**Kick-off: low-profile digital RC servo**

Builders of robot arms and RC vehicles are asking us for a strong servo that fits where a full-height one won't. We will sell it as a catalogue component, 50,000 a year. It goes into frames and onto horns that our customers already own, so those interfaces are fixed. Our own lines will build it.

**It must fit**
- Frame opening 41 × 20.5 mm; four 4.4 mm holes for rubber mounts on 48.6 × 10 mm.
- Output shaft on the centreline, 10 mm from the middle of the hole pattern, toward the lead end.
- Standard 25-tooth horn spline, 5.9 mm, with an M3 horn screw.
- Three-way 2.54 mm receiver plug on a lead of at least 250 mm; command pulse 500 to 2500 µs.

**Size and mass**
- At most 33 mm from the underside to the top of the case, and 38 mm to the shaft's tip.
- At most 65 g with the lead.

**Performance**
- 270° of travel.
- 25 kg·cm (2.45 N·m) at stall, for bursts of up to 1 s, from 6 V upward. It must run on 4.8 to 7.4 V.
- 660°/s unloaded at 7.4 V.
- Working load: 3.2 kg on a 25 mm arm, for up to 70 % of the time, in air of up to 40 °C. At that load it may draw 13 W from 7.4 V.
- No more than 1° of free play at the horn.
- It holds position under power; no brake is needed.

**Environment**
- IP66: these vehicles get hosed down.
- The lead must take a 20 N tug.

**Cost**
- Aim for a factory cost of 12 euros, lead and plug included.

Customers open these servos to change gears, so it must come apart and go back together with hand tools. Processes and suppliers are open.

## Design

**What the horn asks for**

The working load is 3.2 kg × 9.81 × 0.025 m = 0.79 N·m; I rate the servo at 0.82 N·m. The stall of 2.45 N·m is three times that and sizes the teeth, pins and bearings. On a 25 mm arm it also pushes the shaft sideways with 2.45 / 0.025 = 98 N.

**A narrow window for the ratio**

The cost aim favours a brushed iron-core motor over a brushless one, which needs three half-bridges and rotor sensing. I take a 15 × 16 mm can with 1.7 mN·m/A, 0.55 Ω and 40,500 rpm at 7.4 V. Height limits its length: the case is 32.8 mm high with this can, so a 17 mm can would make it 33.8 mm.

At a 5.35 A limit the motor gives 9.1 mN·m. With a greased train at 76 % efficiency, the stall needs a ratio of at least 2.45 / (0.0091 × 0.76) = 354. The speed allows at most 40,500 × 6 / 660 = 368. I choose 364.5:1.

A hot motor sets the can's length. Magnets 60 K warmer are about 6 % weaker, so the stall then needs 2.45 / (0.94 × 0.0017 × 364.5 × 0.76) = 5.5 A. A 13 mm can wound for this speed has 0.9 Ω. Hot, and with 0.1 Ω for board and lead, it would take only 6 / (0.9 × 1.24 + 0.1) = 4.9 A from 6 V. With a tenth in reserve I want 6.1 A, and the plug's 5 A then allow a hot circuit of 5 × 6 / 6.1² = 0.81 Ω.

The 16 mm can lengthens the armature's iron from about 6 to 9 mm. Two thirds of the turns then give the same torque per ampere, in wire of 1.5 times the section, and each turn grows from about 20 to 26 mm. That makes 0.9 × (2/3)² × 26 / 20 = 0.52 Ω. I order 0.55 Ω at most, which gives a hot circuit of 0.55 × 1.24 + 0.1 = 0.78 Ω.

Three stages would need about 7.1:1 each. A ten-tooth last pinion of module 0.5 would then drive a 71-tooth wheel about 36 mm across, in a room 17.6 mm wide. Four stages fit: 8:54 and 11:50 at module 0.3, 10:36 at 0.4 and 10:33 at 0.5.

**A pin above the motor**

The motor stands upright at the end away from the shaft. Wheels of 15 to 17 mm leave less than 1.5 mm of sideways freedom, so all axes stay on the centreline. The first and third gears share a centre pin, 10.8 mm from the output. The second gear's pin falls 0.2 mm from the motor's axis, right over its pinion.

A small tower on the gear deck therefore carries that pin. The first wheel runs in through a window under the tower, and the second wheel is hat-shaped and turns over it. This folds the train into 9 mm of height above the deck.

**Teeth and pins at stall**

The last mesh carries 2.45 N·m / 8.29 mm = 296 N along the pitch line, or 316 N square to the flank. Over the 3.6 mm of shared face, an output tooth loaded at its tip sees 296 × 0.80 / (3.6 × 0.84² / 6) = 560 MPa at its foot. Brass would yield, so every gear from the first pinion to the output is case-hardened 16MnCr5. The motor pinion and first wheel carry less than 8 N and stay brass.

The centre pin spans 9 mm between bush faces. The flank force bends it with 316 × 4.7 × 4.3 / 9 = 710 N·mm, which is 900 MPa in a 2 mm pin; the neighbouring mesh adds about 8 %. A 1.5 mm pin would see over 2,100 MPa. Hardened 2 mm needle rollers are stock parts. They sit in 3 mm brass bushes moulded into the plastic, which spread the load.

**The output shaft**

Gear, spline, journals and sensor socket are one piece, running in two ball bearings: 6 × 10 × 2.5 mm above and 4 × 10 × 3 mm below. The lower one has the smaller bore because the first wheel passes 0.15 mm from the shaft's 4.6 mm collar.

The bearing centres are 12.15 mm apart. At stall with the horn in its worst direction, the upper bearing takes 166 N from the gear and 135 N from the horn. That is above its static rating; a third of it, at the working load, is not. A 12 mm bearing would leave only 0.65 mm of plastic beside it in the shaft boss as drawn. This stays open: the boss must widen to take a bearing rated above 301 N.

**Current, heat and position**

The board chops the motor current at 5.35 A and raises this limit as the magnets warm and weaken, to 5.7 A at 60 K. After 1 s of stall it drops to 2 A, which still gives 2 × 1.7 × 364.5 × 0.76 = 940 mN·m. The plug needs this too: a stall draws about 3.1 A from 6 V with a cool motor and 4.2 A with a hot one, while its contacts carry 3.5 A steadily and 5 A for short times. The board therefore caps the supply at 5 A, and at 13 W outside the 1 s bursts.

The microcontroller also tracks the winding's heat from the current and its own temperature sensor. The program behind these limits isn't written yet. Held for 70 % of the time, the working load should warm the skin by about 23 K.

A 5 kΩ potentiometer under the output gear reads the angle; it costs less than a magnet with its sensor chip. Its 320° track covers the 270°. Its split plastic shaft springs against the flat of the gear's socket, so the reading has no play.

There is no hard stop. At a 6 mm radius, a stop would put 2.45 / 0.006 = 410 N into the plastic deck.

**Three mouldings and their seals**

The case is PA6-GF30 with 1.2 mm walls: a gear cover with the ears, a middle case with the deck, and a bottom cover, whose sides are 2 mm thick under its lip. The three weigh about 12 g. In aluminium they would weigh twice that and take the servo to about 72 g, over the limit, though aluminium would shed heat better.

Each seam has a 0.6 mm O-ring in a groove 0.45 mm deep. The mouldings meet face to face, so the groove alone sets the squeeze, at about a quarter. The four M2 × 25 screws stand outside the rings and need no seals.

A 5.8 × 0.9 mm ring seals the shaft and must pass over the spline. The spline therefore starts at 5.3 mm, inside the ring's 5.6 mm bore, with 20° ramps at both ends. That leaves 2.7 mm of full-depth teeth. The lead leaves through a soft strain relief, with sealant poured round the wires.

**Making 50,000 a year**

- The volume pays for moulds. Draft is 0.5°, and 3° where mould halves shut on each other at the tower.
- The output gear is metal injection moulded, which forms spline and socket directly. Turned from bar, about three quarters of the steel would become chips. Its wheel teeth are hobbed, then hardened.
- The first wheel is blanked from brass strip.
- The other gears are turned and hobbed. Each steel pinion's own teeth, turned down at one end, press into a toothed hole in its wheel, so no key is needed.
- Motor, bearings, potentiometer, rollers, screws, rings and plug are bought.

**Building and opening it**

The lower bearing is pressed into the deck, and the motor is glued in from below. The first gear slides sideways under the tower, and both pins are pushed in. The second, output and third gears drop on. The gear cover follows; 2.2 mm lips guide it before the pins reach its bushes.

The case is then turned over for the potentiometer, foam pad, board, strain relief and bottom cover. Wire loops let the board lift out while still soldered. Four screws open the case, and the gears lift out by hand because the journals are slip fits; the first gear comes free once the centre pin is pulled out.

**Check against the brief**

- Frame opening: met once seated, 40 × 20 mm in 41 × 20.5 mm. The strain relief stands out 5.1 mm, so the servo enters lead end first, tilted by about 13°. Above the 1.3 mm chamfer at the other end, the tilted 41 mm opening spans √(41² − 40²) = 9 mm of the body's height, so it reaches 10.3 mm up, and the relief's top is at 9.5 mm. That clears a frame about 1 mm thick; a 2 mm frame squeezes the relief's soft collar by about 1 mm, so entry into thicker frames is to be tested; if it snags, the relief must be flatter.
- Mounting holes, shaft position, spline, horn screw and plug: met, with 4.4 mm holes on 48.6 × 10 mm, the shaft 10 mm off their middle toward the lead, 25 teeth on 5.9 mm, M3, and three ways at 2.54 mm.
- Command pulse: to be tested, once the microcontroller's program is written.
- Lead: met, 300 mm against at least 250. The 20 N tug is to be tested.
- Height: met, 32.8 mm to the case top and 36.7 mm to the tip, within 33 and 38.
- Mass: met, 60 g of 65 as reckoned.
- Travel: met by the gears and the sensor's track, ±135°.
- Stall: 2.52 N·m by calculation from 6 V upward, with a cool motor or one 60 K warmer. The margin is 3 %, so the train's efficiency is to be tested, and the winding's resistance is to be measured on the first motors. If the tested train needs more, the board can allow a hot motor up to 6.1 A, which draws 6.1² × 0.78 / 6 = 4.8 A from 6 V.
- Supply: met; at 4.8 V the board's 4 V rail keeps 0.8 V in hand, and the 5 A cap lowers a hot motor's stall torque by about 3 %.
- Speed: not shown; 667°/s by calculation is only 1 % above the 660 asked for, and train drag is to be tested. If it takes more, the motor needs a faster winding and the stall a new sum.
- Working load: the motor holds it under power with 0.785 / (0.0017 × 364.5 × 0.76) = 1.67 A; the duty at 40 °C is to be tested. In 70 °C air the heat limit would fall to about 1.6 A, or 0.75 N·m.
- Power: not shown; a lift takes 1.67 × 7.4 = 12.4 W at full voltage with a cool motor, before the motor's own friction. Magnets 60 K warmer would take it to 1.67 / 0.94 × 7.4 = 13.1 W, so the board's 13 W cap, once programmed, must slow a hot lift and, with that friction, probably a cool one too. The draw is to be measured.
- Free play: about 0.7° estimated, to be tested. The pinion bores stay as reamed, which costs some of it.
- IP66: to be tested.
- Hand-tool service: met for four gears, with a 1.5 mm hex key; the motor is glued in, and its pinion with it. Either the buyer agrees to that, which is still to be asked, or screws must replace the glue.
- Cost: not costed; the parts need quotes against the 12 euros before release. The brushed motor, potentiometer, blanked wheel, moulded output gear and stock rollers serve it; the motor's extra length adds some.

Two weak spots remain: the upper bearing at a worst-case stall, and the missing hard stop, which leaves travel to the electronics. Their program must cut the motor when the angle reading fails or leaves the travel.

design.py (build123d, millimetres) builds the pieces and their assembly, and ends with product, the parts list, where each made piece names the folder of its shop programs. Its other words: bodies: what moves as one, the first standing still; joins: how the copies of a body hold; joints: a tree, each at 0 in the pose drawn; couples: gears, screws, belts and cables; cables: drawn only; order: each copy with the way it comes from, and how far; show: about six seconds of the product at work; in_place: wound, tied or threaded where it sits; yearly: how many are made in a year; spec: the ratings, loads, sizes and flows of such a product; drives: what moves each axis; tools: tool points with their payload. Part 1 of 2:

FILE: design.py
import math
from collections import namedtuple

from build123d import *


# Low-profile servo. In the case's own frame X runs along it, Y across it and Z up the shaft from the bottom face.

# Case
LENGTH = 40
WIDTH = 20
CORNER_R = 1.5
DRAFT = 0.5
SHUT_OFF = 3  # the lean where the mould's halves shut on each other
WALL = 1.2
BASE_Z = 5.8  # seam of bottom cover and middle case
SEAM_Z = 19.3  # seam of middle case and gear cover, and top of the gear deck
SEAM_BREAK = 0.12
LEAD_IN = 0.3
OUTPUT_X = -10

# Bottom cover
BASE_CHAMFER = 1.3
RECESS_Z = 1.5
RECESS_R = 2.25
DIMPLE_X = -1.5
DIMPLE_D = 2.6
DIMPLE_DEPTH = 0.4
GATE_D = 1

# Gear cover
ROOF_Z = 31.4
ROOF_FROM, ROOF_TO = -13.7, -3.5  # the level part of the roof
SHAFT_END_Z, MOTOR_END_Z = 28, 28.4  # the roof at the end walls
EDGE_R, RIDGE_R = 0.4, 2
BOSS_Z = 32.8
BOSS_TOP_D = 10.8
BOSS_SLOPE = 38
BOSS_EDGE_R, BOSS_FOOT_R = 1.2, 0.8
PAD_Z = 31.3
PAD_FROM, PAD_TO = 3.6, 16.4
PAD_W = 17.8
PAD_END_SLOPE = 30
PAD_SIDE_SLOPE = 8
TONGUE_R = 4.6
LABEL_L, LABEL_W, LABEL_T = 10, 15, 0.1
LABEL_X = 10.6
LABEL_R = 0.6
LABEL_PLAY = 0.15

# Ears: the standard servo mounting, four holes for rubber mounts
EAR_Z = 21.6
EAR_T = 2.3
EAR_SPAN = 54
EAR_W = 19.2
EAR_R, EAR_EDGE_R = 2.6, 0.3
MOUNT_X, MOUNT_Y = 48.6, 10
MOUNT_D = 4.4
MOUNT_SLOT = 2.4
EAR_RIB_T, EAR_RIB_H = 1.5, 1.5
EAR_RIB_FLAT, EAR_RIB_L = 1.2, 4.7

# Case screws
SCREW_X, SCREW_Y = 35.6, 15
SCREW_D = 2
SCREW_PITCH = 0.4
SCREW_L = 25
HEAD_D, HEAD_H = 3.5, 1.4
HEAD_KEY, HEAD_KEY_DEPTH = 1.5, 1
HEAD_KNURLS, KNURL = 30, 0.15
SCREW_HOLE = 2.1
SCREW_PILOT, PILOT_DEPTH = 1.7, 8

# Joints and seals; an inside outline is an octagon named by its half width, and the screws stand outside the seals
ROOM = WIDTH / 2 - WALL
ROOM_R, INSIDE_R = 1.5, 0.4
LIP_PLAY = 0.05
LIP_T = 0.8
LIP_OUT = ROOM - LIP_PLAY
LIP_IN = LIP_OUT - LIP_T
LIP_H = 1.2
DECK_LIP_H = 2.2  # guides the gear cover before the pins enter its bushes
GROOVE_W, GROOVE_DEPTH = 0.75, 0.45
CASE_CORD = 0.6  # a 30 x 0.6 O-ring, stretched 3.5 % round the lip and squeezed 24 %
SHAFT_CORD = 0.9
GLAND_D, GLAND_H = 7.4, 1.1
SHAFT_HOLE = 6.2

# Gear train, 364.5 : 1; tip is the turned diameter, and the centres allow for the gears' shifts
Gear = namedtuple("Gear", "module teeth shift tip face angle backlash", defaults=(20, 0.015))
MOTOR_PINION = Gear(0.3, 8, 0.5, 3.22, 1.35)
FIRST_WHEEL = Gear(0.3, 54, -0.16, 16.7, 1, backlash=0.045)
FIRST_PINION = Gear(0.3, 11, 0.45, 4.1, 1.9)
SECOND_WHEEL = Gear(0.3, 50, -0.28, 15.4, 1.3, backlash=0.035)
SECOND_PINION = Gear(0.4, 10, 0.45, 5.1, 2.3, backlash=0.01)
THIRD_WHEEL = Gear(0.4, 36, -0.45, 14.7, 2, backlash=0.015)
THIRD_PINION = Gear(0.5, 10, 0.45, 6.3, 3.9, backlash=0.01)
OUTPUT_WHEEL = Gear(0.5, 33, -0.35, 17.1, 3.9, backlash=0.015)
ROOT_ROUND = 0.3  # in modules
MOTOR_CENTRES, PIN_CENTRES, OUTPUT_CENTRES = 9.4, 9.2, 10.8
CENTRE_X = OUTPUT_X + OUTPUT_CENTRES
SECOND_X = CENTRE_X + PIN_CENTRES
MOTOR_X = CENTRE_X + MOTOR_CENTRES

# A pinion's teeth are turned down to a stub, which is pressed into a toothed hole in its wheel; that narrows the bore a little
Stub = namedtuple("Stub", "d pilot length press")
FIRST_STUB = Stub(3.5, 3.1, FIRST_WHEEL.face, 0.03)
SECOND_STUB = Stub(4.3, 3.8, 1.6, 0.015)
THIRD_STUB = Stub(5.4, 4.8, THIRD_WHEEL.face, 0.015)
STUB_CHAMFER = 0.15
HAT_D, HAT_BORE = 11, 8.6  # the second wheel's crown

# Pins, which are standard needle rollers, and their moulded-in bushes
PIN_D = 2
CENTRE_PIN_L, SECOND_PIN_L = 13.8, 7.8
PINION_BORE = 2.02
BUSH_D, BUSH_L = 3, 1.8
BUSH_BORE = PIN_D  # H7, a push fit for the roller, which must come out to free the first gear
BORE_MOUTH, MOUTH_ANGLE = 2.36, 60  # the lead-in for a pin
BUSH_GROOVE_D, BUSH_GROOVE_W = 2.7, 0.6  # keys the bush in the plastic
BUSH_PROUD = 0.2
SMALL_CHAMFER = 0.1
PIN_BOSS_D = 5.2
END_PLAY = 0.2
RUNNING_PLAY = 0.05  # inside the bought units
GEAR_GAP = 0.3

# Levels of the train
FIRST_Z = SEAM_Z + BUSH_PROUD
SECOND_Z = FIRST_Z + FIRST_WHEEL.face + GEAR_GAP
THIRD_Z = FIRST_Z + FIRST_WHEEL.face + FIRST_PINION.face
THIRD_WHEEL_Z = THIRD_Z + THIRD_PINION.face
TRAIN_TOP_Z = THIRD_WHEEL_Z + THIRD_WHEEL.face
HAT_TOP_Z = TRAIN_TOP_Z - SECOND_PINION.face
HAT_SEAT_Z = HAT_TOP_Z - SECOND_STUB.length
UPPER_BUSH_Z = TRAIN_TOP_Z + END_PLAY
CENTRE_PIN_Z, SECOND_PIN_Z = (UPPER_BUSH_Z + BUSH_L - END_PLAY - length for length in (CENTRE_PIN_L, SECOND_PIN_L))
OUTPUT_WHEEL_Z = THIRD_WHEEL_Z - GEAR_GAP - OUTPUT_WHEEL.face

# Output gear and its bearings; the spline is the standard 25T servo spline with an M3 horn screw
Bearing = namedtuple("Bearing", "bore d width inner_d outer_bore")
UPPER_BEARING = Bearing(6, 10, 2.5, 6.9, 8.6)  # MR106
LOWER_BEARING = Bearing(4, 10, 3, 5.8, 8.2)  # MR104
UPPER_BEARING_Z = UPPER_BUSH_Z + BUSH_PROUD  # the third gear meets its bush before it can touch the bearing
LOWER_BEARING_Z = SEAM_Z - LOWER_BEARING.width
SHAFT_END_PLAY = 0.15
COLLAR_TOP_Z = UPPER_BEARING_Z - SHAFT_END_PLAY
SEAT_PRESS, SEAT_LEAD_IN = 0.03, 0.2
SEAT_RELIEF = 0.2  # the shoulder touches the outer ring only
JOURNAL_PLAY = 0.015  # a slip fit, g5 once plated
LOWER_JOURNAL_D, UPPER_JOURNAL_D = LOWER_BEARING.bore - JOURNAL_PLAY, UPPER_BEARING.bore - JOURNAL_PLAY
SHIELD_BACK = 0.2
Serration = namedtuple("Serration", "teeth tip root land angle face")
SPLINE = Serration(25, 5.9, 5.4, 0.1, 90, 4.3)
TIP_Z = 36.7
RAMP_ANGLE = 20  # the shaft ring's lead-in to ISO 3601-2, at the spline's tip and where its grooves run out
SPLINE_END_D = 5.3  # enters the shaft ring, whose bore is 5.6 in its gland
JOURNAL_TOP_Z = TIP_Z - SPLINE.face
HORN_THREAD, HORN_PITCH = 3, 0.5
HORN_L = 25  # the arm that the payload is rated on
HORN_THREAD_L, HORN_CORE_L = 6, 10
LOWER_COLLAR_D, UPPER_COLLAR_D = 4.6, 6.6
HUB_D = 7
JOURNAL_CHAMFER = 0.2
SOCKET_D, SOCKET_FLAT, SOCKET_L = 2.5, 0.86, 2.8
SOCKET_MOUTH = SOCKET_D + 2 * LEAD_IN  # a funnel that runs down to the flat
SOCKET_CORE_D, SOCKET_CORE_L = 1.7, 8
TRAVEL = 135  # set by the pulse; there is no hard stop, and the potentiometer turns endlessly

# Motor
MOTOR_D, MOTOR_L = 15, 16
MOTOR_EDGE_R = 0.6
MOTOR_SHAFT_D = 1
ARMATURE_D, ARMATURE_L, COMMUTATOR_D, AIR_GAP = 10.4, 10.5, 3, 0.2
NOSE_D, NOSE_H = 5, 0.9
TAIL_D, TAIL_H = 4.5, 0.6
TAB_Y, TAB_L, TAB_T, TAB_H = 5.3, 1.5, 0.3, 0.9
MOTOR_PLAY, NOSE_PLAY = 0.05, 0.025
MOTOR_PINION_BORE = 0.95
DECK_T = 1
MOTOR_Z = SEAM_Z - DECK_T
MOTOR_PINION_Z = SEAM_Z + MOTOR_PLAY
TOWER_D = 8  # carries the second pin over the motor pinion
TOWER_ROOM_Z = MOTOR_PINION_Z + MOTOR_PINION.face + GEAR_GAP
RIB_T = 0.9

# Potentiometer
POT_W, POT_H, POT_R = 10, 4, 0.6
POT_PILOT_D, POT_PILOT_H, POT_PLAY = 6, 0.8, 0.05
POT_SHAFT_D, POT_SHAFT_FLAT, POT_SHAFT_L = SOCKET_D, 0.84, 3.5
POT_SLIT_W, POT_SLIT_L = 0.45, 2.5  # parts the shaft into two springy prongs
POT_TIP_FLAT, POT_TIP_L = 0.9, 1  # stands beyond the socket's flat, so that the prongs press and leave no play
POT_LUG_Y, POT_LUG_W, POT_LUG_T = 6.9, 3.4, 1
POT_PIN_PITCH, POT_PIN_L, POT_PIN_W, POT_PIN_T = 2, 1.5, 0.8, 0.3
POT_SCREW_D, POT_SCREW_L = 1.7, 5
POT_HEAD_D, POT_HEAD_H, POT_HEAD_R = 3.2, 1.4, 0.6
POT_SCREW_SLOT, POT_SCREW_TIP = 0.5, 0.6
POT_SCREW_HOLE, POT_SCREW_PILOT = 1.9, 1.35
POT_Z = LOWER_BEARING_Z - DECK_T
POT_BACK_Z = POT_Z - POT_H

# Board and pad
FOAM_T, FOAM_GAP = 3, 2  # squeezed, it holds the board on its posts
BOARD_T = 1
BOARD_FROM, BOARD_TO = -16.9, 2.2
BOARD_PLAY = 0.3
LEDGE_Y = 7.3
KEY_X, KEY_Y = 0, 8.65  # a rib on each wall locates the board by a notch
KEY_D, KEY_PLAY, KEY_L = 1.1, 0.1, 2.3
LEDGES_X = (-13.2, KEY_X)
POST_D = 1.6
LEAD_PAD_X = -14.9
LEAD_PAD_PITCH = 1.9
MOTOR_PADS = ((-7.2, 6.8), (-1.4, 6.8))
POT_PAD_X, POT_PAD_Y, POT_PAD_PITCH = -0.6, -6.2, 1.5
BOARD_TOP_Z = POT_BACK_Z - FOAM_GAP
LEDGE_Z = BOARD_TOP_Z + END_PLAY
BOARD_Z = BOARD_TOP_Z - BOARD_T

# Lead, strain relief and plug; the plug is the JR servo plug, three ways at 2.54
WIRE_D = 1.45
MOTOR_WIRE_D, POT_WIRE_D = 0.9, 0.6
WIRE_BEND = 3  # radius in diameters
POT_LOOP_Y = 5  # where the potentiometer's wires turn back
RELIEF_L = 5.1
NOSE_W, NOSE_T = 6.3, 3.1
COLLAR_W, COLLAR_T, COLLAR_L = 6.9, 3.9, 1.3
NOTCH_W, NOTCH_H = 5.6, 3.5
FLANGE_LAP, FLANGE_L = 1, 1.7  # it laps the notch all round
FLANGE_W, FLANGE_H = NOTCH_W + 2 * FLANGE_LAP, NOTCH_H + 2 * FLANGE_LAP
TOE_X = WIDTH / 2 - LIP_IN + LIP_PLAY  # below the seam the flange stands behind the bottom cover's wall
NECK_SQUEEZE, LEAD_GRIP, LEAD_WEB = 0.3, 0.2, 1.1
WELL_W, WELL_T, WELL_DEPTH = 5.3, 2.2, 0.7  # for the sealant round the wires
RELIEF_R, RELIEF_EDGE_R = 0.6, 0.25
LEAD_Z = BASE_Z + NOTCH_H / 2
PLUG_L, PLUG_W, PLUG_T = 14, 7.9, 2.6
PLUG_PITCH = 2.54
PLUG_KEY = 0.5
PLUG_MOUTH, PLUG_FACE = 1, 0.8
CONTACT_W, CONTACT_L, CONTACT_T = 1.6, 11, 0.2
WINDOW_AT, WINDOW_L, LATCH_L = 3, 5.5, 3.2
PLUG_AT, PLUG_HEADING = (-33.7, 10.7), -50
TIE_AT = (-49.1, 42.2, 5.5)
TIE_SPAN, TIE_HEIGHT = 7.4, 7
TIE_W, TIE_T = 2.2, 0.4
TIE_WIRE = 0.7
TWIST_L = 1.6

# The middle wire of the coiled lead, from the strain relief to the plug
COIL = [
    (-30.8, 7.2, 9.7), (-36.6, 7.9, 9.2), (-42.1, 10.9, 8.4), (-46.8, 18.2, 7.5), (-49.8, 27.9, 6.5), (-51.2, 36.1, 5.9),
    (-51.9, 43, 5.5), (-52.9, 53.2, 4.8), (-53.4, 65.5, 3.9), (-51.9, 73.8, 3.3), (-47.5, 77.1, 3.2), (-41.8, 75.5, 2.7),
    (-37.6, 69.3, 3.1), (-36.5, 62.5, 3.5), (-37.8, 57.5, 3.9), (-41.7, 52.6, 4.5), (-44.9, 48.4, 5.2), (-46.5, 43, 5.5),
    (-45.8, 37.1, 5.7), (-43.2, 31, 6.1), (-39.6, 26.8, 5.8), (-35.5, 22.4, 6.7), (-35.1, 17.5, 8.6), (-38.1, 15.2, 10.7),
    (-42, 16.2, 11.8), (-45.1, 21.3, 11), (-47.3, 30.5, 8), (-48.4, 37.3, 6.7), (-48.1, 44, 5.7), (-46.5, 49.7, 5.2),
    (-43.1, 53.9, 4.5), (-39.6, 58.1, 3.9), (-38, 62.9, 3.5), (-39, 68.9, 3.1), (-42.8, 74.4, 2.7), (-47.3, 75.2, 3.2),
    (-50.7, 72.8, 3.5), (-51.9, 65.4, 3.9), (-51.2, 53.2, 4.8), (-50.4, 43, 5.5), (-49.7, 35.8, 5.1), (-48.1, 29, 4.5),
]


def lean(height, angle=DRAFT):
    """How far a drafted wall moves over a height."""
    return height * math.tan(math.radians(angle))


def ramp(large, small):
    """The length of the shaft ring's lead-in between two diameters."""
    return lean((large - small) / 2, 90 - RAMP_ANGLE)


SEAM_INSET = lean(SEAM_Z - BASE_Z)


def level(z):
    return Plane.XY.offset(z)


def facing_down(z):
    return Pos(0, 0, z) * Rot(180, 0, 0)


def footprint(z, inset=0):
    with BuildSketch(level(z)) as sketch:
        RectangleRounded(LENGTH - 2 * inset, WIDTH - 2 * inset, CORNER_R - inset)
    return sketch.sketch


def octagon(z, half, inner=None):
    """The inside outline, which passes within the corner screws; with inner, the band between two of them."""
    with BuildSketch(level(z)) as sketch:
        for size, mode in ((half, Mode.ADD), (inner, Mode.SUBTRACT)):
            if size:
                with BuildSketch(mode=Mode.PRIVATE) as outline:
                    Rectangle(LENGTH - WIDTH + 2 * size, 2 * size)
                    chamfer(outline.vertices(), size * (2 - math.sqrt(2)))
                    fillet(outline.vertices(), ROOM_R + size - ROOM)
                add(outline.sketch, mode=mode)
    return sketch.sketch


def discs(z, d, *centres):
    with BuildSketch(level(z)) as sketch:
        with Locations(*centres):
            Circle(d / 2)
    return sketch.sketch


def section(*points):
    """A half section in radius and height, to be revolved about Z."""
    with BuildSketch(Plane.XZ) as sketch:
        Polygon(*points, align=None)
    return sketch.sketch


def polar(radius, angle):
    return radius * math.cos(angle), radius * math.sin(angle)


def root_d(gear):
    return gear.module * (gear.teeth - 2.5 + 2 * gear.shift)


def half_tooth(gear, radius):
    """Half the angle that an involute tooth covers at a radius."""
    pressure = math.radians(gear.angle)
    pitch_r = gear.module * gear.teeth / 2
    thickness = gear.module * (math.pi / 2 + 2 * gear.shift * math.tan(pressure)) - gear.backlash
    roll = math.acos(min(pitch_r * math.cos(pressure) / radius, 1))
    return thickness / (2 * pitch_r) + math.tan(pressure) - pressure - math.tan(roll) + roll


def teeth(z, gear, tip=None):
    """A gear's outline with round roots and a tooth on +X."""
    tip_r, root_r = (tip or gear.tip) / 2, root_d(gear) / 2
    foot_r = max(root_r + ROOT_ROUND * gear.module, gear.module * gear.teeth / 2 * math.cos(math.radians(gear.angle)))
    flank = [(r, half_tooth(gear, r)) for r in (foot_r, (foot_r + tip_r) / 2, tip_r)]
    foot, crest, step = flank[0][1], flank[-1][1], 2 * math.pi / gear.teeth
    with BuildSketch(level(z)) as sketch:
        with BuildLine():
            for middle in (k * step for k in range(gear.teeth)):
                for side in (-1, 1):
                    ThreePointArc(*(polar(r, middle + side * a) for r, a in flank))
                ThreePointArc(*(polar(tip_r, middle + a) for a in (-crest, 0, crest)))
                ThreePointArc(polar(foot_r, middle + foot), polar(root_r, middle + step / 2), polar(foot_r, middle + step - foot))
        make_face()
    return sketch.sketch


def serration(z, spline):
    """Straight-flanked teeth with a narrow land, one of them on +X."""
    tip_r, root_r = spline.tip / 2, spline.root / 2
    crest = spline.land / 2 / tip_r
    foot = (spline.land / 2 + lean(tip_r - root_r, spline.angle / 2)) / root_r
    corners = ((root_r, -foot), (tip_r, -crest), (tip_r, crest), (root_r, foot))
    with BuildSketch(level(z)) as sketch:
        Polygon(*(polar(r, a + 2 * math.pi * k / spline.teeth) for k in range(spline.teeth) for r, a in corners), align=None)
    return sketch.sketch


def funnel(mouth, throat, angle=90):
    """A lead-in from z = 0 up."""
    with BuildPart() as cone:
        Cone(mouth / 2, throat / 2, lean((mouth - throat) / 2, 90 - angle / 2), align=STANDING)
    return cone.part


def stub_mouth(stub):
    return stub.pilot + 2 * LEAD_IN


def toothed_hole(z, pinion, stub):
    """A drilled hole with broached grooves, which grip the stub's teeth on their tips and drive them on their flanks."""
    with BuildSketch(level(z)) as sketch:
        add(teeth(0, pinion._replace(backlash=0), stub.d - stub.press))
        Circle(stub.pilot / 2)
    return sketch.sketch


def flatted(z, d, flat):
    with BuildSketch(level(z)) as sketch:
        Circle(d / 2)
        with Locations((flat + d / 2, 0)):
            Rectangle(d, d, mode=Mode.SUBTRACT)
    return sketch.sketch


def seat(d, depth, lead):
    """A round pocket from z = 0 down, with a lead-in at its mouth."""
    with BuildPart() as pocket:
        revolve(section((0, 0), (d / 2 + lead, 0), (d / 2, -2 * lead), (d / 2, -depth), (0, -depth)), Axis.Z)
    return pocket.part


def bush_profile():
    """The bush's outline as (diameter, height)."""
    low, high = (BUSH_L - BUSH_GROOVE_W) / 2, (BUSH_L + BUSH_GROOVE_W) / 2
    return [(BUSH_D, 0), (BUSH_D, low), (BUSH_GROOVE_D, low), (BUSH_GROOVE_D, high), (BUSH_D, high), (BUSH_D, BUSH_L)]


def bush_body():
    with BuildPart() as body:
        revolve(section((0, 0), *((d / 2, z) for d, z in bush_profile()), (0, BUSH_L)), Axis.Z)
    return body.part


def bearing_seat(bearing):
    return seat(bearing.d - SEAT_PRESS, bearing.width, SEAT_LEAD_IN)


SCREWS = [(i * SCREW_X / 2, j * SCREW_Y / 2) for i in (-1, 1) for j in (-1, 1)]
POT_SCREWS = [(OUTPUT_X, side * POT_LUG_Y) for side in (-1, 1)]
PINS = [(CENTRE_X, 0), (SECOND_X, 0)]
KEYS = [(KEY_X, side * KEY_Y) for side in (-1, 1)]
DECK_BUSHES = [Pos(CENTRE_X, 0, FIRST_Z - BUSH_L), Pos(SECOND_X, 0, HAT_SEAT_Z - BUSH_L)]
COVER_BUSHES = [Pos(x, y, UPPER_BUSH_Z + BUSH_L) * Rot(180, 0, 0) for x, y in PINS]
OUTPUT = (OUTPUT_X, 0)
STANDING = (Align.CENTER, Align.CENTER, Align.MIN)


def make_bottom_cover():
    with BuildPart() as cover:
        extrude(footprint(BASE_Z), amount=-BASE_Z, taper=DRAFT)
        chamfer(cover.faces().sort_by(Axis.Z)[0].edges(), BASE_CHAMFER)
        chamfer(cover.faces().sort_by(Axis.Z)[-1].edges(), SEAM_BREAK)
        with BuildSketch():  # recesses for the screw heads, open to the corners
            with GridLocations(SCREW_X + 2 * RECESS_R, SCREW_Y + 2 * RECESS_R, 2, 2):
                RectangleRounded(4 * RECESS_R, 4 * RECESS_R, RECESS_R)
        extrude(amount=RECESS_Z, mode=Mode.SUBTRACT)
        extrude(octagon(BASE_Z, LIP_OUT), amount=LIP_H, taper=DRAFT)  # locating lip
        chamfer(cover.faces().sort_by(Axis.Z)[-1].edges(), LEAD_IN)
        extrude(octagon(BASE_Z + LIP_H, LIP_IN), amount=WALL - BASE_Z - LIP_H, taper=DRAFT, mode=Mode.SUBTRACT)
        fillet(cover.faces().filter_by(Plane.XY).sort_by_distance((0, 0, WALL))[0].edges(), INSIDE_R)
        with Locations((-LENGTH / 2, 0, BASE_Z)):  # gap for the strain relief
            Box(4 * WALL, FLANGE_W + 2 * LEAD_IN, LIP_H, align=STANDING, mode=Mode.SUBTRACT)
        extrude(octagon(BASE_Z, LIP_OUT + GROOVE_W, LIP_OUT), amount=-GROOVE_DEPTH, mode=Mode.SUBTRACT)  # seal groove
        with BuildSketch(level(WALL)):  # ring that would catch the motor
            with Locations((MOTOR_X, 0)):
                Circle(TAIL_D / 2 + LEAD_IN + RIB_T)
                Circle(TAIL_D / 2 + LEAD_IN, mode=Mode.SUBTRACT)
        extrude(amount=MOTOR_Z - MOTOR_L - END_PLAY - WALL)
        posts = [(OUTPUT_X, side * (LIP_IN - LEAD_IN)) for side in (-1, 1)]
        extrude(discs(WALL, POST_D, *posts), amount=BOARD_Z - WALL, taper=DRAFT)  # posts under the board
        extrude(discs(0, SCREW_HOLE, *SCREWS), amount=BASE_Z, mode=Mode.SUBTRACT)
        with Locations((DIMPLE_X, 0, WALL)):  # keeps the wall even behind the dimple
            Cone(DIMPLE_D, DIMPLE_D / 2, DIMPLE_DEPTH, align=STANDING)
        with Locations((DIMPLE_X, 0, 0)):
            Cone(DIMPLE_D / 2, DIMPLE_D / 3, DIMPLE_DEPTH, align=STANDING, mode=Mode.SUBTRACT)
        extrude(discs(DIMPLE_DEPTH, GATE_D, (DIMPLE_X, 0)), amount=-DIMPLE_DEPTH / 2)  # the gate's stub
    return cover.part


def tower_window(z):
    """Where the first wheel runs in under the tower to the motor pinion."""
    with BuildSketch(level(z)) as sketch:
        with Locations((SECOND_X, 0)):
            Circle(TOWER_D / 2 + LEAD_IN)
        with Locations((CENTRE_X, 0)):
            Circle(FIRST_WHEEL.tip / 2 + LEAD_IN, mode=Mode.INTERSECT)
        with Locations((MOTOR_X, 0)):
            Circle(NOSE_D / 2 + NOSE_PLAY)
    return sketch.sketch


def notch(x, z, squeeze=0):
    """The strain relief's notch in the end wall; with squeeze, the neck that fills it."""
    with BuildSketch(Plane.YZ.offset(x)) as sketch:
        with Locations((0, z)):
            Trapezoid(NOTCH_W + squeeze, NOTCH_H + squeeze / 2, 90 - SHUT_OFF, align=(Align.CENTER, Align.MIN))
    return sketch.sketch


def make_middle_case():
    motor_r = MOTOR_D / 2 + MOTOR_PLAY
    reach = ROOM + WALL / 4  # ribs end inside the wall
    with BuildPart() as case:
        extrude(footprint(BASE_Z), amount=SEAM_Z - BASE_Z, taper=DRAFT)
        ends = case.faces().sort_by(Axis.Z)
        chamfer(ends[0].edges() + ends[-1].edges(), SEAM_BREAK)
        extrude(octagon(BASE_Z, ROOM), amount=MOTOR_Z - BASE_Z, taper=DRAFT, mode=Mode.SUBTRACT)
        fillet(case.edges().filter_by_position(Axis.Z, MOTOR_Z - LEAD_IN, MOTOR_Z + LEAD_IN), INSIDE_R)

        with BuildSketch(level(MOTOR_Z)):  # curved wall and three ribs round the motor
            with Locations((MOTOR_X, 0)):
                Circle(motor_r + RIB_T)
                Rectangle(MOTOR_D, 2 * MOTOR_D, align=(Align.MAX, Align.CENTER), mode=Mode.INTERSECT)
                Rectangle(RIB_T + LEAD_IN, 2 * reach)
                Rectangle(reach, RIB_T + LEAD_IN, align=(Align.MIN, Align.CENTER))
                Circle(motor_r - LEAD_IN, mode=Mode.SUBTRACT)
        extrude(amount=LEDGE_Z - MOTOR_Z, taper=DRAFT)
        with Locations((MOTOR_X, 0, MOTOR_Z)):
            Cone(motor_r + lean(MOTOR_L), motor_r, MOTOR_L, align=(Align.CENTER, Align.CENTER, Align.MAX), mode=Mode.SUBTRACT)
        with BuildSketch(level(MOTOR_Z)):  # ledges that keep the board level
            with Locations(*((x, side * (LEDGE_Y + reach) / 2) for x in LEDGES_X for side in (-1, 1))):
                Rectangle(KEY_D + LEAD_IN, reach - LEDGE_Y)
        extrude(amount=LEDGE_Z - MOTOR_Z, taper=DRAFT)
        extrude(discs(LEDGE_Z, KEY_D, *KEYS), amount=-KEY_L, taper=4 * DRAFT)
        extrude(discs(MOTOR_Z, LOWER_BEARING.d + 2 * WALL, OUTPUT), amount=POT_Z - MOTOR_Z, taper=DRAFT)  # bearing housing
        with BuildSketch(level(MOTOR_Z)):  # bosses for the potentiometer
            with Locations(*POT_SCREWS):
                Circle(POT_LUG_W / 2)
            with Locations(OUTPUT), GridLocations(0, POT_LUG_Y + reach, 1, 2):
                Rectangle(POT_LUG_W - 2 * LEAD_IN, reach - POT_LUG_Y)
        extrude(amount=POT_BACK_Z + POT_LUG_T - MOTOR_Z, taper=DRAFT)
        with BuildSketch(level(MOTOR_Z)):  # boss under the centre bush
            with Locations(PINS[0]):
                Circle(PIN_BOSS_D / 2)
            with Locations((MOTOR_X, 0)):
                Circle(motor_r + LEAD_IN, mode=Mode.SUBTRACT)
        extrude(amount=CENTRE_PIN_Z - DECK_T - MOTOR_Z, taper=DRAFT)

        with BuildPart() as lips:  # two locating lips, parted where the first wheel runs
            extrude(octagon(SEAM_Z, LIP_OUT), amount=DECK_LIP_H, taper=DRAFT)
            chamfer(lips.faces().sort_by(Axis.Z)[-1].edges(), LEAD_IN)
            extrude(octagon(SEAM_Z, LIP_IN), amount=DECK_LIP_H, mode=Mode.SUBTRACT)
            with Locations((CENTRE_X - TOWER_D / 4, 0, SEAM_Z)):
                Box(FIRST_WHEEL.tip - TOWER_D / 2, WIDTH, 4 * DECK_LIP_H, mode=Mode.SUBTRACT)
        extrude(octagon(SEAM_Z, LIP_OUT + GROOVE_W, LIP_OUT), amount=-GROOVE_DEPTH, mode=Mode.SUBTRACT)  # seal groove
        extrude(discs(SEAM_Z, TOWER_D, PINS[1]), amount=TOWER_ROOM_Z + WALL - SEAM_Z, taper=SHUT_OFF)
        extrude(discs(TOWER_ROOM_Z, PIN_BOSS_D, PINS[1]), amount=HAT_SEAT_Z - BUSH_PROUD - TOWER_ROOM_Z, taper=DRAFT)
        extrude(tower_window(MOTOR_Z), amount=TOWER_ROOM_Z - MOTOR_Z, mode=Mode.SUBTRACT)

        with Locations(*DECK_BUSHES):
            add(bush_body(), mode=Mode.SUBTRACT)
        for z, centre in zip((CENTRE_PIN_Z, SECOND_PIN_Z), PINS):  # the pins' ends
            extrude(discs(z, BUSH_BORE, centre), amount=BUSH_L, mode=Mode.SUBTRACT)
        with Locations((OUTPUT_X, 0, SEAM_Z)):  # lower bearing's seat
            add(bearing_seat(LOWER_BEARING), mode=Mode.SUBTRACT)
        extrude(discs(LOWER_BEARING_Z, LOWER_BEARING.outer_bore, OUTPUT), amount=-SEAT_RELIEF, mode=Mode.SUBTRACT)
        extrude(discs(POT_Z, POT_PILOT_D + 2 * POT_PLAY, OUTPUT), amount=DECK_T, mode=Mode.SUBTRACT)
        extrude(discs(POT_BACK_Z + POT_LUG_T, POT_SCREW_PILOT, *POT_SCREWS), amount=POT_SCREW_L, taper=DRAFT, mode=Mode.SUBTRACT)
        half = (SEAM_Z - BASE_Z) / 2
        for z, way in ((BASE_Z, 1), (SEAM_Z, -1)):  # screw holes, cored from both ends
            extrude(discs(z, SCREW_HOLE + 2 * lean(half), *SCREWS), amount=way * half, taper=DRAFT, mode=Mode.SUBTRACT)
        extrude(notch(-LENGTH / 2, BASE_Z), amount=WALL + LEAD_IN, both=True, mode=Mode.SUBTRACT)  # for the strain relief
        with BuildSketch(level(BASE_Z)):  # flat seat for its flange
            with Locations((WALL - LENGTH / 2, 0)):
                Rectangle(FLANGE_L, FLANGE_W + LEAD_IN, align=(Align.MIN, Align.CENTER))
        extrude(amount=NOTCH_H + FLANGE_LAP + LEAD_IN, taper=DRAFT, mode=Mode.SUBTRACT)
    return case.part


def roof_line(drop=0):
    """The gear cover seen from the side, up to its roof or to a ceiling below it."""
    with BuildSketch(Plane.XZ) as sketch:
        end = LENGTH / 2
        Polygon((-end, 0), (end, 0), (end, MOTOR_END_Z - drop), (ROOF_TO, ROOF_Z - drop), (ROOF_FROM, ROOF_Z - drop), (-end, SHAFT_END_Z - drop), align=None)
    return sketch.sketch


def gear_cover_skin():
    foot_z = SHAFT_END_Z - DECK_T / 2
    with BuildPart() as skin:
        extrude(footprint(SEAM_Z, SEAM_INSET), amount=EAR_Z - SEAM_Z)
        extrude(footprint(EAR_Z, SEAM_INSET), amount=BOSS_Z - EAR_Z, taper=DRAFT)
        extrude(roof_line(), amount=WIDTH, both=True, mode=Mode.INTERSECT)
        fillet(skin.faces().sort_by(Axis.Z)[-1].edges().filter_by(Axis.Y), RIDGE_R)
        roof_edges = skin.edges().filter_by(lambda edge: edge.bounding_box().min.Z > foot_z)
        ridges = roof_edges.filter_by_position(Axis.X, ROOF_FROM - RIDGE_R, ROOF_TO + RIDGE_R).filter_by(Axis.Y)
        fillet(roof_edges - ridges, EDGE_R)
        chamfer(skin.faces().sort_by(Axis.Z)[0].edges(), SEAM_BREAK)
        with BuildPart() as boss:  # the cone round the shaft runs down onto the end slope
            with Locations((OUTPUT_X, 0, foot_z)):
                Cone(BOSS_TOP_D / 2 + lean(BOSS_Z - foot_z, BOSS_SLOPE), BOSS_TOP_D / 2, BOSS_Z - foot_z, align=STANDING)
            fillet(boss.faces().sort_by(Axis.Z)[-1].edges(), BOSS_EDGE_R)
        flank = skin.faces().filter_by(GeomType.CONE).sort_by_distance((OUTPUT_X, 0, BOSS_Z))[0]
        fillet(flank.edges().filter_by(lambda edge: edge.bounding_box().max.Z < ROOF_Z + EDGE_R), BOSS_FOOT_R)
        with BuildPart() as pad:  # label pad
            rise = PAD_Z - MOTOR_END_Z
            with BuildSketch(Plane.XZ):
                Polygon((PAD_FROM - lean(rise, PAD_SIDE_SLOPE), MOTOR_END_Z), (PAD_TO + lean(rise, PAD_END_SLOPE), MOTOR_END_Z), (PAD_TO, PAD_Z), (PAD_FROM, PAD_Z), align=None)
            extrude(amount=WIDTH, both=True)
            with BuildSketch(Plane.YZ):
                with Locations((0, MOTOR_END_Z)):
                    Trapezoid(PAD_W + 2 * lean(rise, PAD_SIDE_SLOPE), rise, 90 - PAD_SIDE_SLOPE, align=(Align.CENTER, Align.MIN))
            extrude(amount=LENGTH, mode=Mode.INTERSECT)
            fillet(pad.edges().filter_by(lambda e: e.center().Z > MOTOR_END_Z + EDGE_R), EDGE_R)
        extrude(discs(MOTOR_END_Z, 2 * (TONGUE_R + lean(rise, PAD_SIDE_SLOPE)), (PAD_FROM, 0)), amount=rise, taper=PAD_SIDE_SLOPE)
        with BuildSketch(level(PAD_Z)):
            with Locations((LABEL_X, 0)):
                RectangleRounded(LABEL_L + 2 * LABEL_PLAY, LABEL_W + 2 * LABEL_PLAY, LABEL_R + LABEL_PLAY)
        extrude(amount=-LABEL_T, mode=Mode.SUBTRACT)
        with BuildPart() as ears:
            with BuildSketch(level(EAR_Z)):
                RectangleRounded(EAR_SPAN, EAR_W, EAR_R)
            extrude(amount=EAR_T, taper=DRAFT)
            fillet(ears.faces().sort_by(Axis.Z)[-1].edges(), EAR_EDGE_R)
            with BuildSketch(level(EAR_Z)):
                with GridLocations(MOUNT_X, MOUNT_Y, 2, 2):
                    Circle(MOUNT_D / 2)
                with GridLocations(EAR_SPAN, MOUNT_Y, 2, 2):
                    Rectangle(EAR_SPAN - MOUNT_X, MOUNT_SLOT)
            extrude(amount=EAR_T, mode=Mode.SUBTRACT)
            with BuildSketch(Plane.XZ):
                with Locations((0, EAR_Z + EAR_T)):
                    Trapezoid(LENGTH + 2 * EAR_RIB_L, EAR_RIB_H, math.degrees(math.atan2(EAR_RIB_H, EAR_RIB_L - EAR_RIB_FLAT)), align=(Align.CENTER, Align.MIN))
            extrude(amount=EAR_RIB_T / 2, both=True)
    return skin.part


def make_gear_cover():
    gland_z = UPPER_BEARING_Z + UPPER_BEARING.width
    with BuildPart() as cover:
        add(gear_cover_skin())
        with BuildPart(mode=Mode.SUBTRACT):  # the room for the gears
            extrude(octagon(SEAM_Z, ROOM), amount=ROOF_Z - SEAM_Z, taper=DRAFT)
            extrude(roof_line(WALL), amount=WIDTH, both=True, mode=Mode.INTERSECT)
            with BuildSketch(level(MOTOR_END_Z - WALL)):
                with Locations(((PAD_FROM + PAD_TO) / 2, 0)):
                    RectangleRounded(PAD_TO - PAD_FROM - WALL, PAD_W - 3 * WALL, ROOM_R)
            extrude(amount=PAD_Z - LABEL_T - MOTOR_END_Z, taper=2 * DRAFT)
            with BuildSketch(level(UPPER_BEARING_Z)):  # bosses for the bearing and the pins, and the rib that ties them
                with Locations(OUTPUT):
                    Circle(UPPER_BEARING.d / 2 + WALL)
                with Locations(*PINS):
                    Circle(PIN_BOSS_D / 2)
                with Locations(((OUTPUT_X + SECOND_X) / 2, 0)):
                    Rectangle(SECOND_X - OUTPUT_X, RIB_T)
            extrude(amount=ROOF_Z - UPPER_BEARING_Z, mode=Mode.SUBTRACT)
        with Locations(*COVER_BUSHES):
            add(bush_body(), mode=Mode.SUBTRACT)
        with Locations(Plane((OUTPUT_X, 0, UPPER_BEARING_Z), z_dir=(0, 0, -1))):  # upper bearing's seat
            add(bearing_seat(UPPER_BEARING), mode=Mode.SUBTRACT)
        with Locations(Plane((OUTPUT_X, 0, gland_z), z_dir=(0, 0, -1))):  # for the shaft ring
            add(seat(GLAND_D, GLAND_H, LEAD_IN / 2), mode=Mode.SUBTRACT)
        extrude(discs(gland_z, SHAFT_HOLE, OUTPUT), amount=BOSS_Z - gland_z, mode=Mode.SUBTRACT)
        extrude(discs(SEAM_Z, SCREW_PILOT, *SCREWS), amount=PILOT_DEPTH, taper=DRAFT, mode=Mode.SUBTRACT)
        extrude(discs(SEAM_Z, SCREW_HOLE, *SCREWS), amount=LEAD_IN, taper=35, mode=Mode.SUBTRACT)
    return cover.part


def make_label():
    with BuildPart() as label:
        with BuildSketch():
            RectangleRounded(LABEL_L, LABEL_W, LABEL_R)
        extrude(amount=LABEL_T)
    return label.part


def output_profile():
    """The output gear's outline as (diameter, height), from the lower journal's end to the spline's tip."""
    lower, upper = LOWER_JOURNAL_D, UPPER_JOURNAL_D
    wheel_top = OUTPUT_WHEEL_Z + OUTPUT_WHEEL.face
    points = [
        (lower - 2 * JOURNAL_CHAMFER, LOWER_BEARING_Z), (lower, LOWER_BEARING_Z + JOURNAL_CHAMFER), (lower, SEAM_Z),
        (LOWER_COLLAR_D, SEAM_Z), (LOWER_COLLAR_D, SECOND_Z), (HUB_D, OUTPUT_WHEEL_Z),
        (OUTPUT_WHEEL.tip, OUTPUT_WHEEL_Z), (OUTPUT_WHEEL.tip, wheel_top), (UPPER_COLLAR_D, wheel_top), (UPPER_COLLAR_D, COLLAR_TOP_Z),
        (upper, COLLAR_TOP_Z), (upper, JOURNAL_TOP_Z), (SPLINE.tip, JOURNAL_TOP_Z),
        (SPLINE.tip, TIP_Z - ramp(SPLINE.tip, SPLINE_END_D)), (SPLINE_END_D, TIP_Z),
    ]
    return [(d, z - LOWER_BEARING_Z) for d, z in points]


def make_output_gear():
    top = TIP_Z - LOWER_BEARING_Z
    wheel_z, spline_z = OUTPUT_WHEEL_Z - LOWER_BEARING_Z, top - SPLINE.face
    with BuildPart() as gear:
        revolve(section((0, 0), *((d / 2, z) for d, z in output_profile()), (0, top)), Axis.Z)
        for toothing, z, outline in ((OUTPUT_WHEEL, wheel_z, teeth(wheel_z, OUTPUT_WHEEL, OUTPUT_WHEEL.tip + SMALL_CHAMFER)), (SPLINE, spline_z, serration(spline_z, SPLINE))):
            with BuildPart(mode=Mode.SUBTRACT):  # the gaps between the teeth
                extrude(discs(z, toothing.tip + 1, (0, 0)), amount=toothing.face)
                extrude(outline, amount=toothing.face, mode=Mode.SUBTRACT)
        with Locations((0, 0, spline_z)):  # leads the shaft ring out of the grooves and onto the journal
            add(funnel(UPPER_JOURNAL_D, SPLINE_END_D, 2 * RAMP_ANGLE))
        with Locations((0, 0, top)):
            CounterSinkHole(HORN_THREAD / 2, HORN_THREAD / 2 + JOURNAL_CHAMFER, HORN_THREAD_L, 90)
        extrude(discs(top, HORN_THREAD - HORN_PITCH, (0, 0)), amount=-HORN_CORE_L, taper=DRAFT, mode=Mode.SUBTRACT)
        extrude(flatted(0, SOCKET_D, SOCKET_FLAT), amount=SOCKET_L, mode=Mode.SUBTRACT)  # for the potentiometer
        add(funnel(SOCKET_MOUTH, SOCKET_CORE_D - LEAD_IN), mode=Mode.SUBTRACT)
        extrude(discs(0, SOCKET_CORE_D, (0, 0)), amount=SOCKET_CORE_L, taper=DRAFT, mode=Mode.SUBTRACT)  # cores out the hub
    return gear.part


def pinion_profile(pinion, stub):
    """A pinion's turned outline as (diameter, height), from the stub's end."""
    top = stub.length + pinion.face
    return [
        (stub.d - 2 * STUB_CHAMFER, 0), (stub.d, STUB_CHAMFER), (stub.d, stub.length), (pinion.tip, stub.length),
        (pinion.tip, top - SMALL_CHAMFER), (pinion.tip - 2 * SMALL_CHAMFER, top),
    ]


def compound_pinion(pinion, stub):
    top = stub.length + pinion.face
    with BuildPart() as part:
        revolve(section((0, 0), *((d / 2, z) for d, z in pinion_profile(pinion, stub)), (0, top)), Axis.Z)
        extrude(teeth(0, pinion, pinion.tip + SMALL_CHAMFER / 2), amount=top, mode=Mode.INTERSECT)
        Hole(PINION_BORE / 2)
        with Locations(Pos(), facing_down(top)):
            add(funnel(BORE_MOUTH, PINION_BORE - LEAD_IN, MOUTH_ANGLE), mode=Mode.SUBTRACT)
    return part.part


def make_first_pinion():
    return compound_pinion(FIRST_PINION, FIRST_STUB)


def make_second_pinion():
    return compound_pinion(SECOND_PINION, SECOND_STUB)


def make_third_pinion():
    return compound_pinion(THIRD_PINION, THIRD_STUB)


def make_motor_pinion():
    with BuildPart() as pinion:
        extrude(teeth(0, MOTOR_PINION), amount=MOTOR_PINION.face)
        Hole(MOTOR_PINION_BORE / 2)
    return pinion.part


def stub_seat(top, pinion, stub):
    """A wheel's toothed hole, with a lead-in on the side from which the pinion is pressed in."""
    with BuildPart() as hole:
        extrude(toothed_hole(0, pinion, stub), amount=top)
        with Locations(facing_down(top)):
            add(funnel(stub_mouth(stub), stub.pilot - LEAD_IN))
    return hole.part


def make_first_wheel():
    with BuildPart() as wheel:
        extrude(teeth(0, FIRST_WHEEL), amount=FIRST_WHEEL.face)
        add(stub_seat(FIRST_WHEEL.face, FIRST_PINION, FIRST_STUB), mode=Mode.SUBTRACT)
    return wheel.part

def make_second_wheel():
    with BuildPart() as wheel:
        extrude(teeth(0, SECOND_WHEEL), amount=SECOND_WHEEL.face)
        extrude(discs(0, HAT_D, (0, 0)), amount=HAT_TOP_Z - SECOND_Z)
        extrude(discs(0, HAT_BORE, (0, 0)), amount=HAT_SEAT_Z - SECOND_Z, mode=Mode.SUBTRACT)
        add(stub_seat(HAT_TOP_Z - SECOND_Z, SECOND_PINION, SECOND_STUB), mode=Mode.SUBTRACT)
    return wheel.part


def make_third_wheel():
    with BuildPart() as wheel:
        extrude(teeth(0, THIRD_WHEEL), amount=THIRD_WHEEL.face)
        add(stub_seat(THIRD_WHEEL.face, THIRD_PINION, THIRD_STUB), mode=Mode.SUBTRACT)
    return wheel.part


def make_pin_bush():
    with BuildPart() as bush:
        add(bush_body())
        with Locations((0, 0, BUSH_L)):
            CounterSinkHole(BUSH_BORE / 2, BORE_MOUTH / 2, counter_sink_angle=MOUTH_ANGLE)
    return bush.part


def lead_hole():
    """Grips the flat lead's three wires and the webs between them."""
    with BuildSketch(Plane.YZ.offset(-RELIEF_L)) as sketch:
        with GridLocations(WIRE_D, 0, 3, 1):
            Circle((WIRE_D - LEAD_GRIP) / 2)
        Rectangle(2 * WIRE_D, LEAD_WEB)
    return sketch.sketch


def sealant_well():
    with BuildSketch(Plane.YZ.offset(WALL + FLANGE_L - WELL_DEPTH)) as sketch:
        SlotOverall(WELL_W, WELL_T)
    return sketch.sketch


def make_strain_relief():
    """Along X from the outside of the case wall. The neck's flat underside lies in the seam, where the case ring seals on it."""
    seam = BASE_Z - LEAD_Z
    with BuildPart() as relief:
        for start, end, width, thickness in ((-COLLAR_L, 0, COLLAR_W, COLLAR_T), (-RELIEF_L, -COLLAR_L, NOSE_W, NOSE_T)):
            with BuildSketch(Plane.YZ.offset(start)):
                RectangleRounded(width, thickness, RELIEF_R)
            extrude(amount=end - start)
            fillet(relief.faces().sort_by(Axis.X)[0].edges(), RELIEF_EDGE_R)
        extrude(notch(0, seam, NECK_SQUEEZE), amount=WALL)  # neck
        with BuildPart():  # flange
            with BuildSketch(Plane.YZ.offset(WALL)):
                RectangleRounded(FLANGE_W, FLANGE_H, RELIEF_R)
            extrude(amount=FLANGE_L)
            with Locations((TOE_X, 0, seam)):
                Box(TOE_X, 2 * FLANGE_W, FLANGE_H, align=(Align.MAX, Align.CENTER, Align.MAX), mode=Mode.SUBTRACT)
        extrude(lead_hole(), amount=RELIEF_L + WALL + FLANGE_L, mode=Mode.SUBTRACT)
        extrude(sealant_well(), amount=WELL_DEPTH, mode=Mode.SUBTRACT)
    return relief.part


def board_outline():
    with BuildSketch() as sketch:
        add(octagon(0, ROOM - BOARD_PLAY))
        with Locations((BOARD_FROM, 0)):
            Rectangle(BOARD_TO - BOARD_FROM, WIDTH, align=(Align.MIN, Align.CENTER), mode=Mode.INTERSECT)
        with Locations(*KEYS):
            Circle(KEY_D / 2 + KEY_PLAY, mode=Mode.SUBTRACT)
    return sketch.sketch


def make_control_board():
    with BuildPart() as board:
        extrude(board_outline(), amount=BOARD_T)
    return board.part


def make_insulating_pad():
    with BuildPart() as pad:
        with BuildSketch():
            RectangleRounded(POT_W, POT_W, ROOM_R)
        extrude(amount=FOAM_T)
    return pad.part


# Bought parts

def make_motor_can():
    with BuildPart() as can:
        extrude(discs(0, MOTOR_D, (0, 0)), amount=-MOTOR_L)
        fillet(can.faces().sort_by(Axis.Z)[-1].edges(), MOTOR_EDGE_R)
        extrude(discs(0, NOSE_D, (0, 0)), amount=NOSE_H)
        extrude(discs(-MOTOR_L, TAIL_D, (0, 0)), amount=-TAIL_H)
        with BuildSketch(level(-MOTOR_L)):
            with GridLocations(0, 2 * TAB_Y, 1, 2):
                Rectangle(TAB_L, TAB_T)
        extrude(amount=-TAB_H)
        extrude(discs(-WALL, ARMATURE_D + 2 * AIR_GAP, (0, 0)), amount=2 * WALL - MOTOR_L, mode=Mode.SUBTRACT)  # between the magnets
        extrude(discs(NOSE_H, MOTOR_SHAFT_D + RUNNING_PLAY, (0, 0)), amount=-MOTOR_L - NOSE_H, mode=Mode.SUBTRACT)
    return can.part


def make_motor_rotor():
    with BuildPart() as rotor:
        extrude(discs(-MOTOR_L, MOTOR_SHAFT_D, (0, 0)), amount=MOTOR_L + MOTOR_PINION_Z - MOTOR_Z + MOTOR_PINION.face)
        chamfer(rotor.faces().sort_by(Axis.Z)[-1].edges(), SMALL_CHAMFER)
        with BuildSketch(level(-WALL - LEAD_IN)):  # three wound poles
            Circle(ARMATURE_D / 2)
            with PolarLocations(ARMATURE_D / 2, 3):
                Rectangle(ARMATURE_D / 2, MOTOR_SHAFT_D, mode=Mode.SUBTRACT)
        extrude(amount=-ARMATURE_L)
        extrude(discs(-WALL - LEAD_IN, COMMUTATOR_D, (0, 0)), amount=2 * (WALL + LEAD_IN) - MOTOR_L)
    return rotor.part


def make_potentiometer_body():
    with BuildPart() as body:
        with BuildSketch():
            RectangleRounded(POT_W, POT_W, POT_R)
        extrude(amount=-POT_H)
        extrude(discs(0, POT_PILOT_D, (0, 0)), amount=POT_PILOT_H)
        chamfer(body.faces().sort_by(Axis.Z)[-1].edges(), LEAD_IN)
        with BuildSketch(level(-POT_H)):
            SlotCenterToCenter(2 * POT_LUG_Y, POT_LUG_W, rotation=90)
            with GridLocations(0, 2 * POT_LUG_Y, 1, 2):
                Circle(POT_SCREW_HOLE / 2, mode=Mode.SUBTRACT)
        extrude(amount=POT_LUG_T)
        with Locations(((POT_W + POT_PIN_L) / 2, 0, -POT_H / 2)), GridLocations(0, POT_PIN_PITCH, 1, 3):
            Box(POT_PIN_L, POT_PIN_W, POT_PIN_T)
        extrude(discs(POT_PILOT_H, POT_SHAFT_D + RUNNING_PLAY, (0, 0)), amount=-POT_H, mode=Mode.SUBTRACT)
    return body.part


def make_potentiometer_shaft():
    with BuildPart() as shaft:
        extrude(discs(POT_PILOT_H, POT_SHAFT_D, (0, 0)), amount=-POT_H)
        extrude(flatted(POT_PILOT_H, POT_SHAFT_D, POT_SHAFT_FLAT), amount=POT_SHAFT_L - POT_PILOT_H)
        extrude(flatted(POT_SHAFT_L, POT_SHAFT_D, POT_TIP_FLAT), amount=-POT_TIP_L)
        chamfer(shaft.faces().sort_by(Axis.Z)[-1].edges(), LEAD_IN)
        with BuildSketch(level(POT_SHAFT_L)):
            with Locations(((POT_SHAFT_FLAT - POT_SHAFT_D / 2) / 2, 0)):
                Rectangle(POT_SLIT_W, 2 * POT_SHAFT_D)
        extrude(amount=-POT_SLIT_L, mode=Mode.SUBTRACT)
    return shaft.part


def ring(d, bore, width, edge=0):
    with BuildPart() as part:
        extrude(discs(0, d, (0, 0)), amount=width)
        Hole(bore / 2)
        if edge:
            chamfer(part.edges().filter_by(GeomType.CIRCLE), edge)
    return part.part


def make_upper_bearing_inner():
    return ring(UPPER_BEARING.inner_d, UPPER_BEARING.bore, UPPER_BEARING.width)


def make_upper_bearing_outer():
    return outer_ring(UPPER_BEARING)


def make_lower_bearing_inner():
    return ring(LOWER_BEARING.inner_d, LOWER_BEARING.bore, LOWER_BEARING.width)


def make_lower_bearing_outer():
    return outer_ring(LOWER_BEARING)


def outer_ring(bearing):
    """With the room of its balls, cage and any shields, which stand back from its faces."""
    with BuildPart() as part:
        add(ring(bearing.d, bearing.outer_bore, bearing.width, SMALL_CHAMFER))
        extrude(discs(SHIELD_BACK, bearing.d - LEAD_IN, (0, 0)), amount=bearing.width - 2 * SHIELD_BACK)
        Hole(bearing.inner_d / 2 + RUNNING_PLAY / 2)
    return part.part


def gear_pin(length):
    with BuildPart() as pin:
        extrude(discs(0, PIN_D, (0, 0)), amount=length)
        chamfer(pin.edges().filter_by(GeomType.CIRCLE), JOURNAL_CHAMFER)
    return pin.part


def make_centre_pin():
    return gear_pin(CENTRE_PIN_L)


def make_second_pin():
    return gear_pin(SECOND_PIN_L)


def make_case_screw():
    with BuildPart() as screw:
        extrude(discs(0, HEAD_D, (0, 0)), amount=HEAD_H)
        chamfer(screw.faces().sort_by(Axis.Z)[-1].edges(), JOURNAL_CHAMFER)
        with BuildSketch(level(LEAD_IN)):
            with PolarLocations(HEAD_D / 2, HEAD_KNURLS):
                Rectangle(KNURL, KNURL, rotation=45)
        extrude(amount=HEAD_H, mode=Mode.SUBTRACT)
        with BuildSketch(level(HEAD_H)):
            RegularPolygon(HEAD_KEY / 2, 6, major_radius=False)
        extrude(amount=-HEAD_KEY_DEPTH, mode=Mode.SUBTRACT)
        extrude(discs(0, SCREW_D, (0, 0)), amount=-SCREW_L)
        chamfer(screw.faces().sort_by(Axis.Z)[0].edges(), LEAD_IN)
    return screw.part


def make_potentiometer_screw():
    with BuildPart() as screw:
        extrude(discs(0, POT_HEAD_D, (0, 0)), amount=POT_HEAD_H)
        fillet(screw.faces().sort_by(Axis.Z)[-1].edges(), POT_HEAD_R)
        with BuildSketch(level(POT_HEAD_H)):
            for turn in (0, 90):
                Rectangle(POT_SCREW_D, POT_SCREW_SLOT, rotation=turn)
        extrude(amount=-POT_HEAD_H / 2, mode=Mode.SUBTRACT)
        extrude(discs(0, POT_SCREW_D, (0, 0)), amount=-POT_SCREW_L)
        chamfer(screw.faces().sort_by(Axis.Z)[0].edges(), POT_SCREW_TIP)
    return screw.part


def make_case_ring():
    """An O-ring as it lies in the eight-sided groove."""
    with BuildPart() as seal:
        middle = LIP_OUT + GROOVE_W / 2
        with BuildSketch(Plane.YZ):
            with Locations((middle, 0)):
                Circle(CASE_CORD / 2)
        sweep(path=octagon(0, middle).wire())
    return seal.part


def make_shaft_ring():
    with BuildPart() as seal:
        Torus((UPPER_BEARING.bore + GLAND_D) / 4, SHAFT_CORD / 2)
    return seal.part


def make_lead_sealant():
    """Fills the well of the strain relief and the valleys between the wires."""
    with BuildPart() as sealant:
        extrude(sealant_well(), amount=WELL_DEPTH)
        with BuildSketch(Plane.YZ):
            with GridLocations(WIRE_D, 0, 3, 1):
                Circle((WIRE_D - LEAD_GRIP / 2) / 2)
        extrude(amount=WALL + FLANGE_L, mode=Mode.SUBTRACT)
    return sealant.part


def make_plug_housing():
    """Its mouths face +X at the origin; the three ways lie along Z, the latch windows face -Y."""
    ways = [(0, k * PLUG_PITCH) for k in (-1, 0, 1)]
    with BuildPart() as plug:
        with BuildSketch(Plane.YZ) as outline:
            Rectangle(PLUG_T, PLUG_W)
            chamfer(outline.vertices().group_by(Axis.X)[-1], PLUG_KEY)
            with Locations(*ways):
                Rectangle(PLUG_MOUTH, PLUG_MOUTH, mode=Mode.SUBTRACT)
        extrude(amount=-PLUG_L)
        with BuildSketch(Plane.YZ.offset(-PLUG_FACE)):
            with Locations(*ways):
                Rectangle(CONTACT_W, CONTACT_W)
        extrude(amount=-PLUG_L, mode=Mode.SUBTRACT)
        with BuildSketch(Plane.XZ):
            with Locations((-WINDOW_AT, 0)), Locations(*ways):
                Rectangle(WINDOW_L, CONTACT_W, align=(Align.MAX, Align.CENTER))
            with Locations((-WINDOW_AT - WINDOW_L, 0)), Locations(*ways):
                Rectangle(LATCH_L, PLUG_MOUTH, align=(Align.MIN, Align.CENTER), mode=Mode.SUBTRACT)
        extrude(amount=PLUG_T, mode=Mode.SUBTRACT)
    return plug.part


def make_plug_contact():
    with BuildPart() as contact:
        with BuildSketch(Plane.YZ):
            Rectangle(CONTACT_W, CONTACT_W)
        extrude(amount=-CONTACT_L)
        with BuildSketch(Plane.YZ):
            Rectangle(CONTACT_W - 2 * CONTACT_T, CONTACT_W - 2 * CONTACT_T)
        extrude(amount=-CONTACT_L * 2 / 3, mode=Mode.SUBTRACT)
    return contact.part


def make_twist_tie():
    """A flat band with a wire core, round the coil about Y, its ends twisted at the side."""
    with BuildPart() as tie:
        for thickness, width in ((TIE_T, TIE_W), (TIE_WIRE, TIE_WIRE)):
            with BuildSketch(Plane.XZ):
                RectangleRounded(TIE_SPAN + 2 * thickness, TIE_HEIGHT + 2 * thickness, TIE_HEIGHT * 0.4 + thickness)
                RectangleRounded(TIE_SPAN, TIE_HEIGHT, TIE_HEIGHT * 0.4, mode=Mode.SUBTRACT)
            extrude(amount=width / 2, both=True)
        for k in range(3):
            with BuildSketch(Plane.YZ.offset(TIE_SPAN / 2 + TIE_T / 2 + k * TWIST_L / 2)):
                with Locations((0, -k * TIE_T)):
                    Ellipse(TIE_W / 2 - k * TIE_T / 2, TIE_WIRE / 2, rotation=90 - 40 * k)
        loft()
    return tie.part


LYING = Pos(0, 0, WIDTH / 2) * Rot(-90, 0, 0)
FLIP = Rot(180, 0, 0)
PLUG = Pos(*PLUG_AT, PLUG_W / 2) * Rot(0, 0, PLUG_HEADING)


def meshing(gear, side, mate, mate_turn):
    """The turn at which a gear's teeth lie in the gaps of its mate, which stands to that side of it along X."""
    near, far = (0, 180) if side > 0 else (180, 0)
    return (180 - (mate_turn + far) * mate.teeth) / gear.teeth - near


THIRD_TURN = meshing(THIRD_PINION, -1, OUTPUT_WHEEL, 0)
SECOND_TURN = meshing(SECOND_PINION, -1, THIRD_WHEEL, THIRD_TURN)
FIRST_TURN = meshing(FIRST_PINION, 1, SECOND_WHEEL, SECOND_TURN)
MOTOR_TURN = meshing(MOTOR_PINION, -1, FIRST_WHEEL, FIRST_TURN)


def at(x, z, y=0, turn=0):
    return LYING * Pos(x, y, z) * Rot(0, 0, turn)


def spot(x, z, y=0):
    return [round(v, 3) for v in at(x, z, y).position]
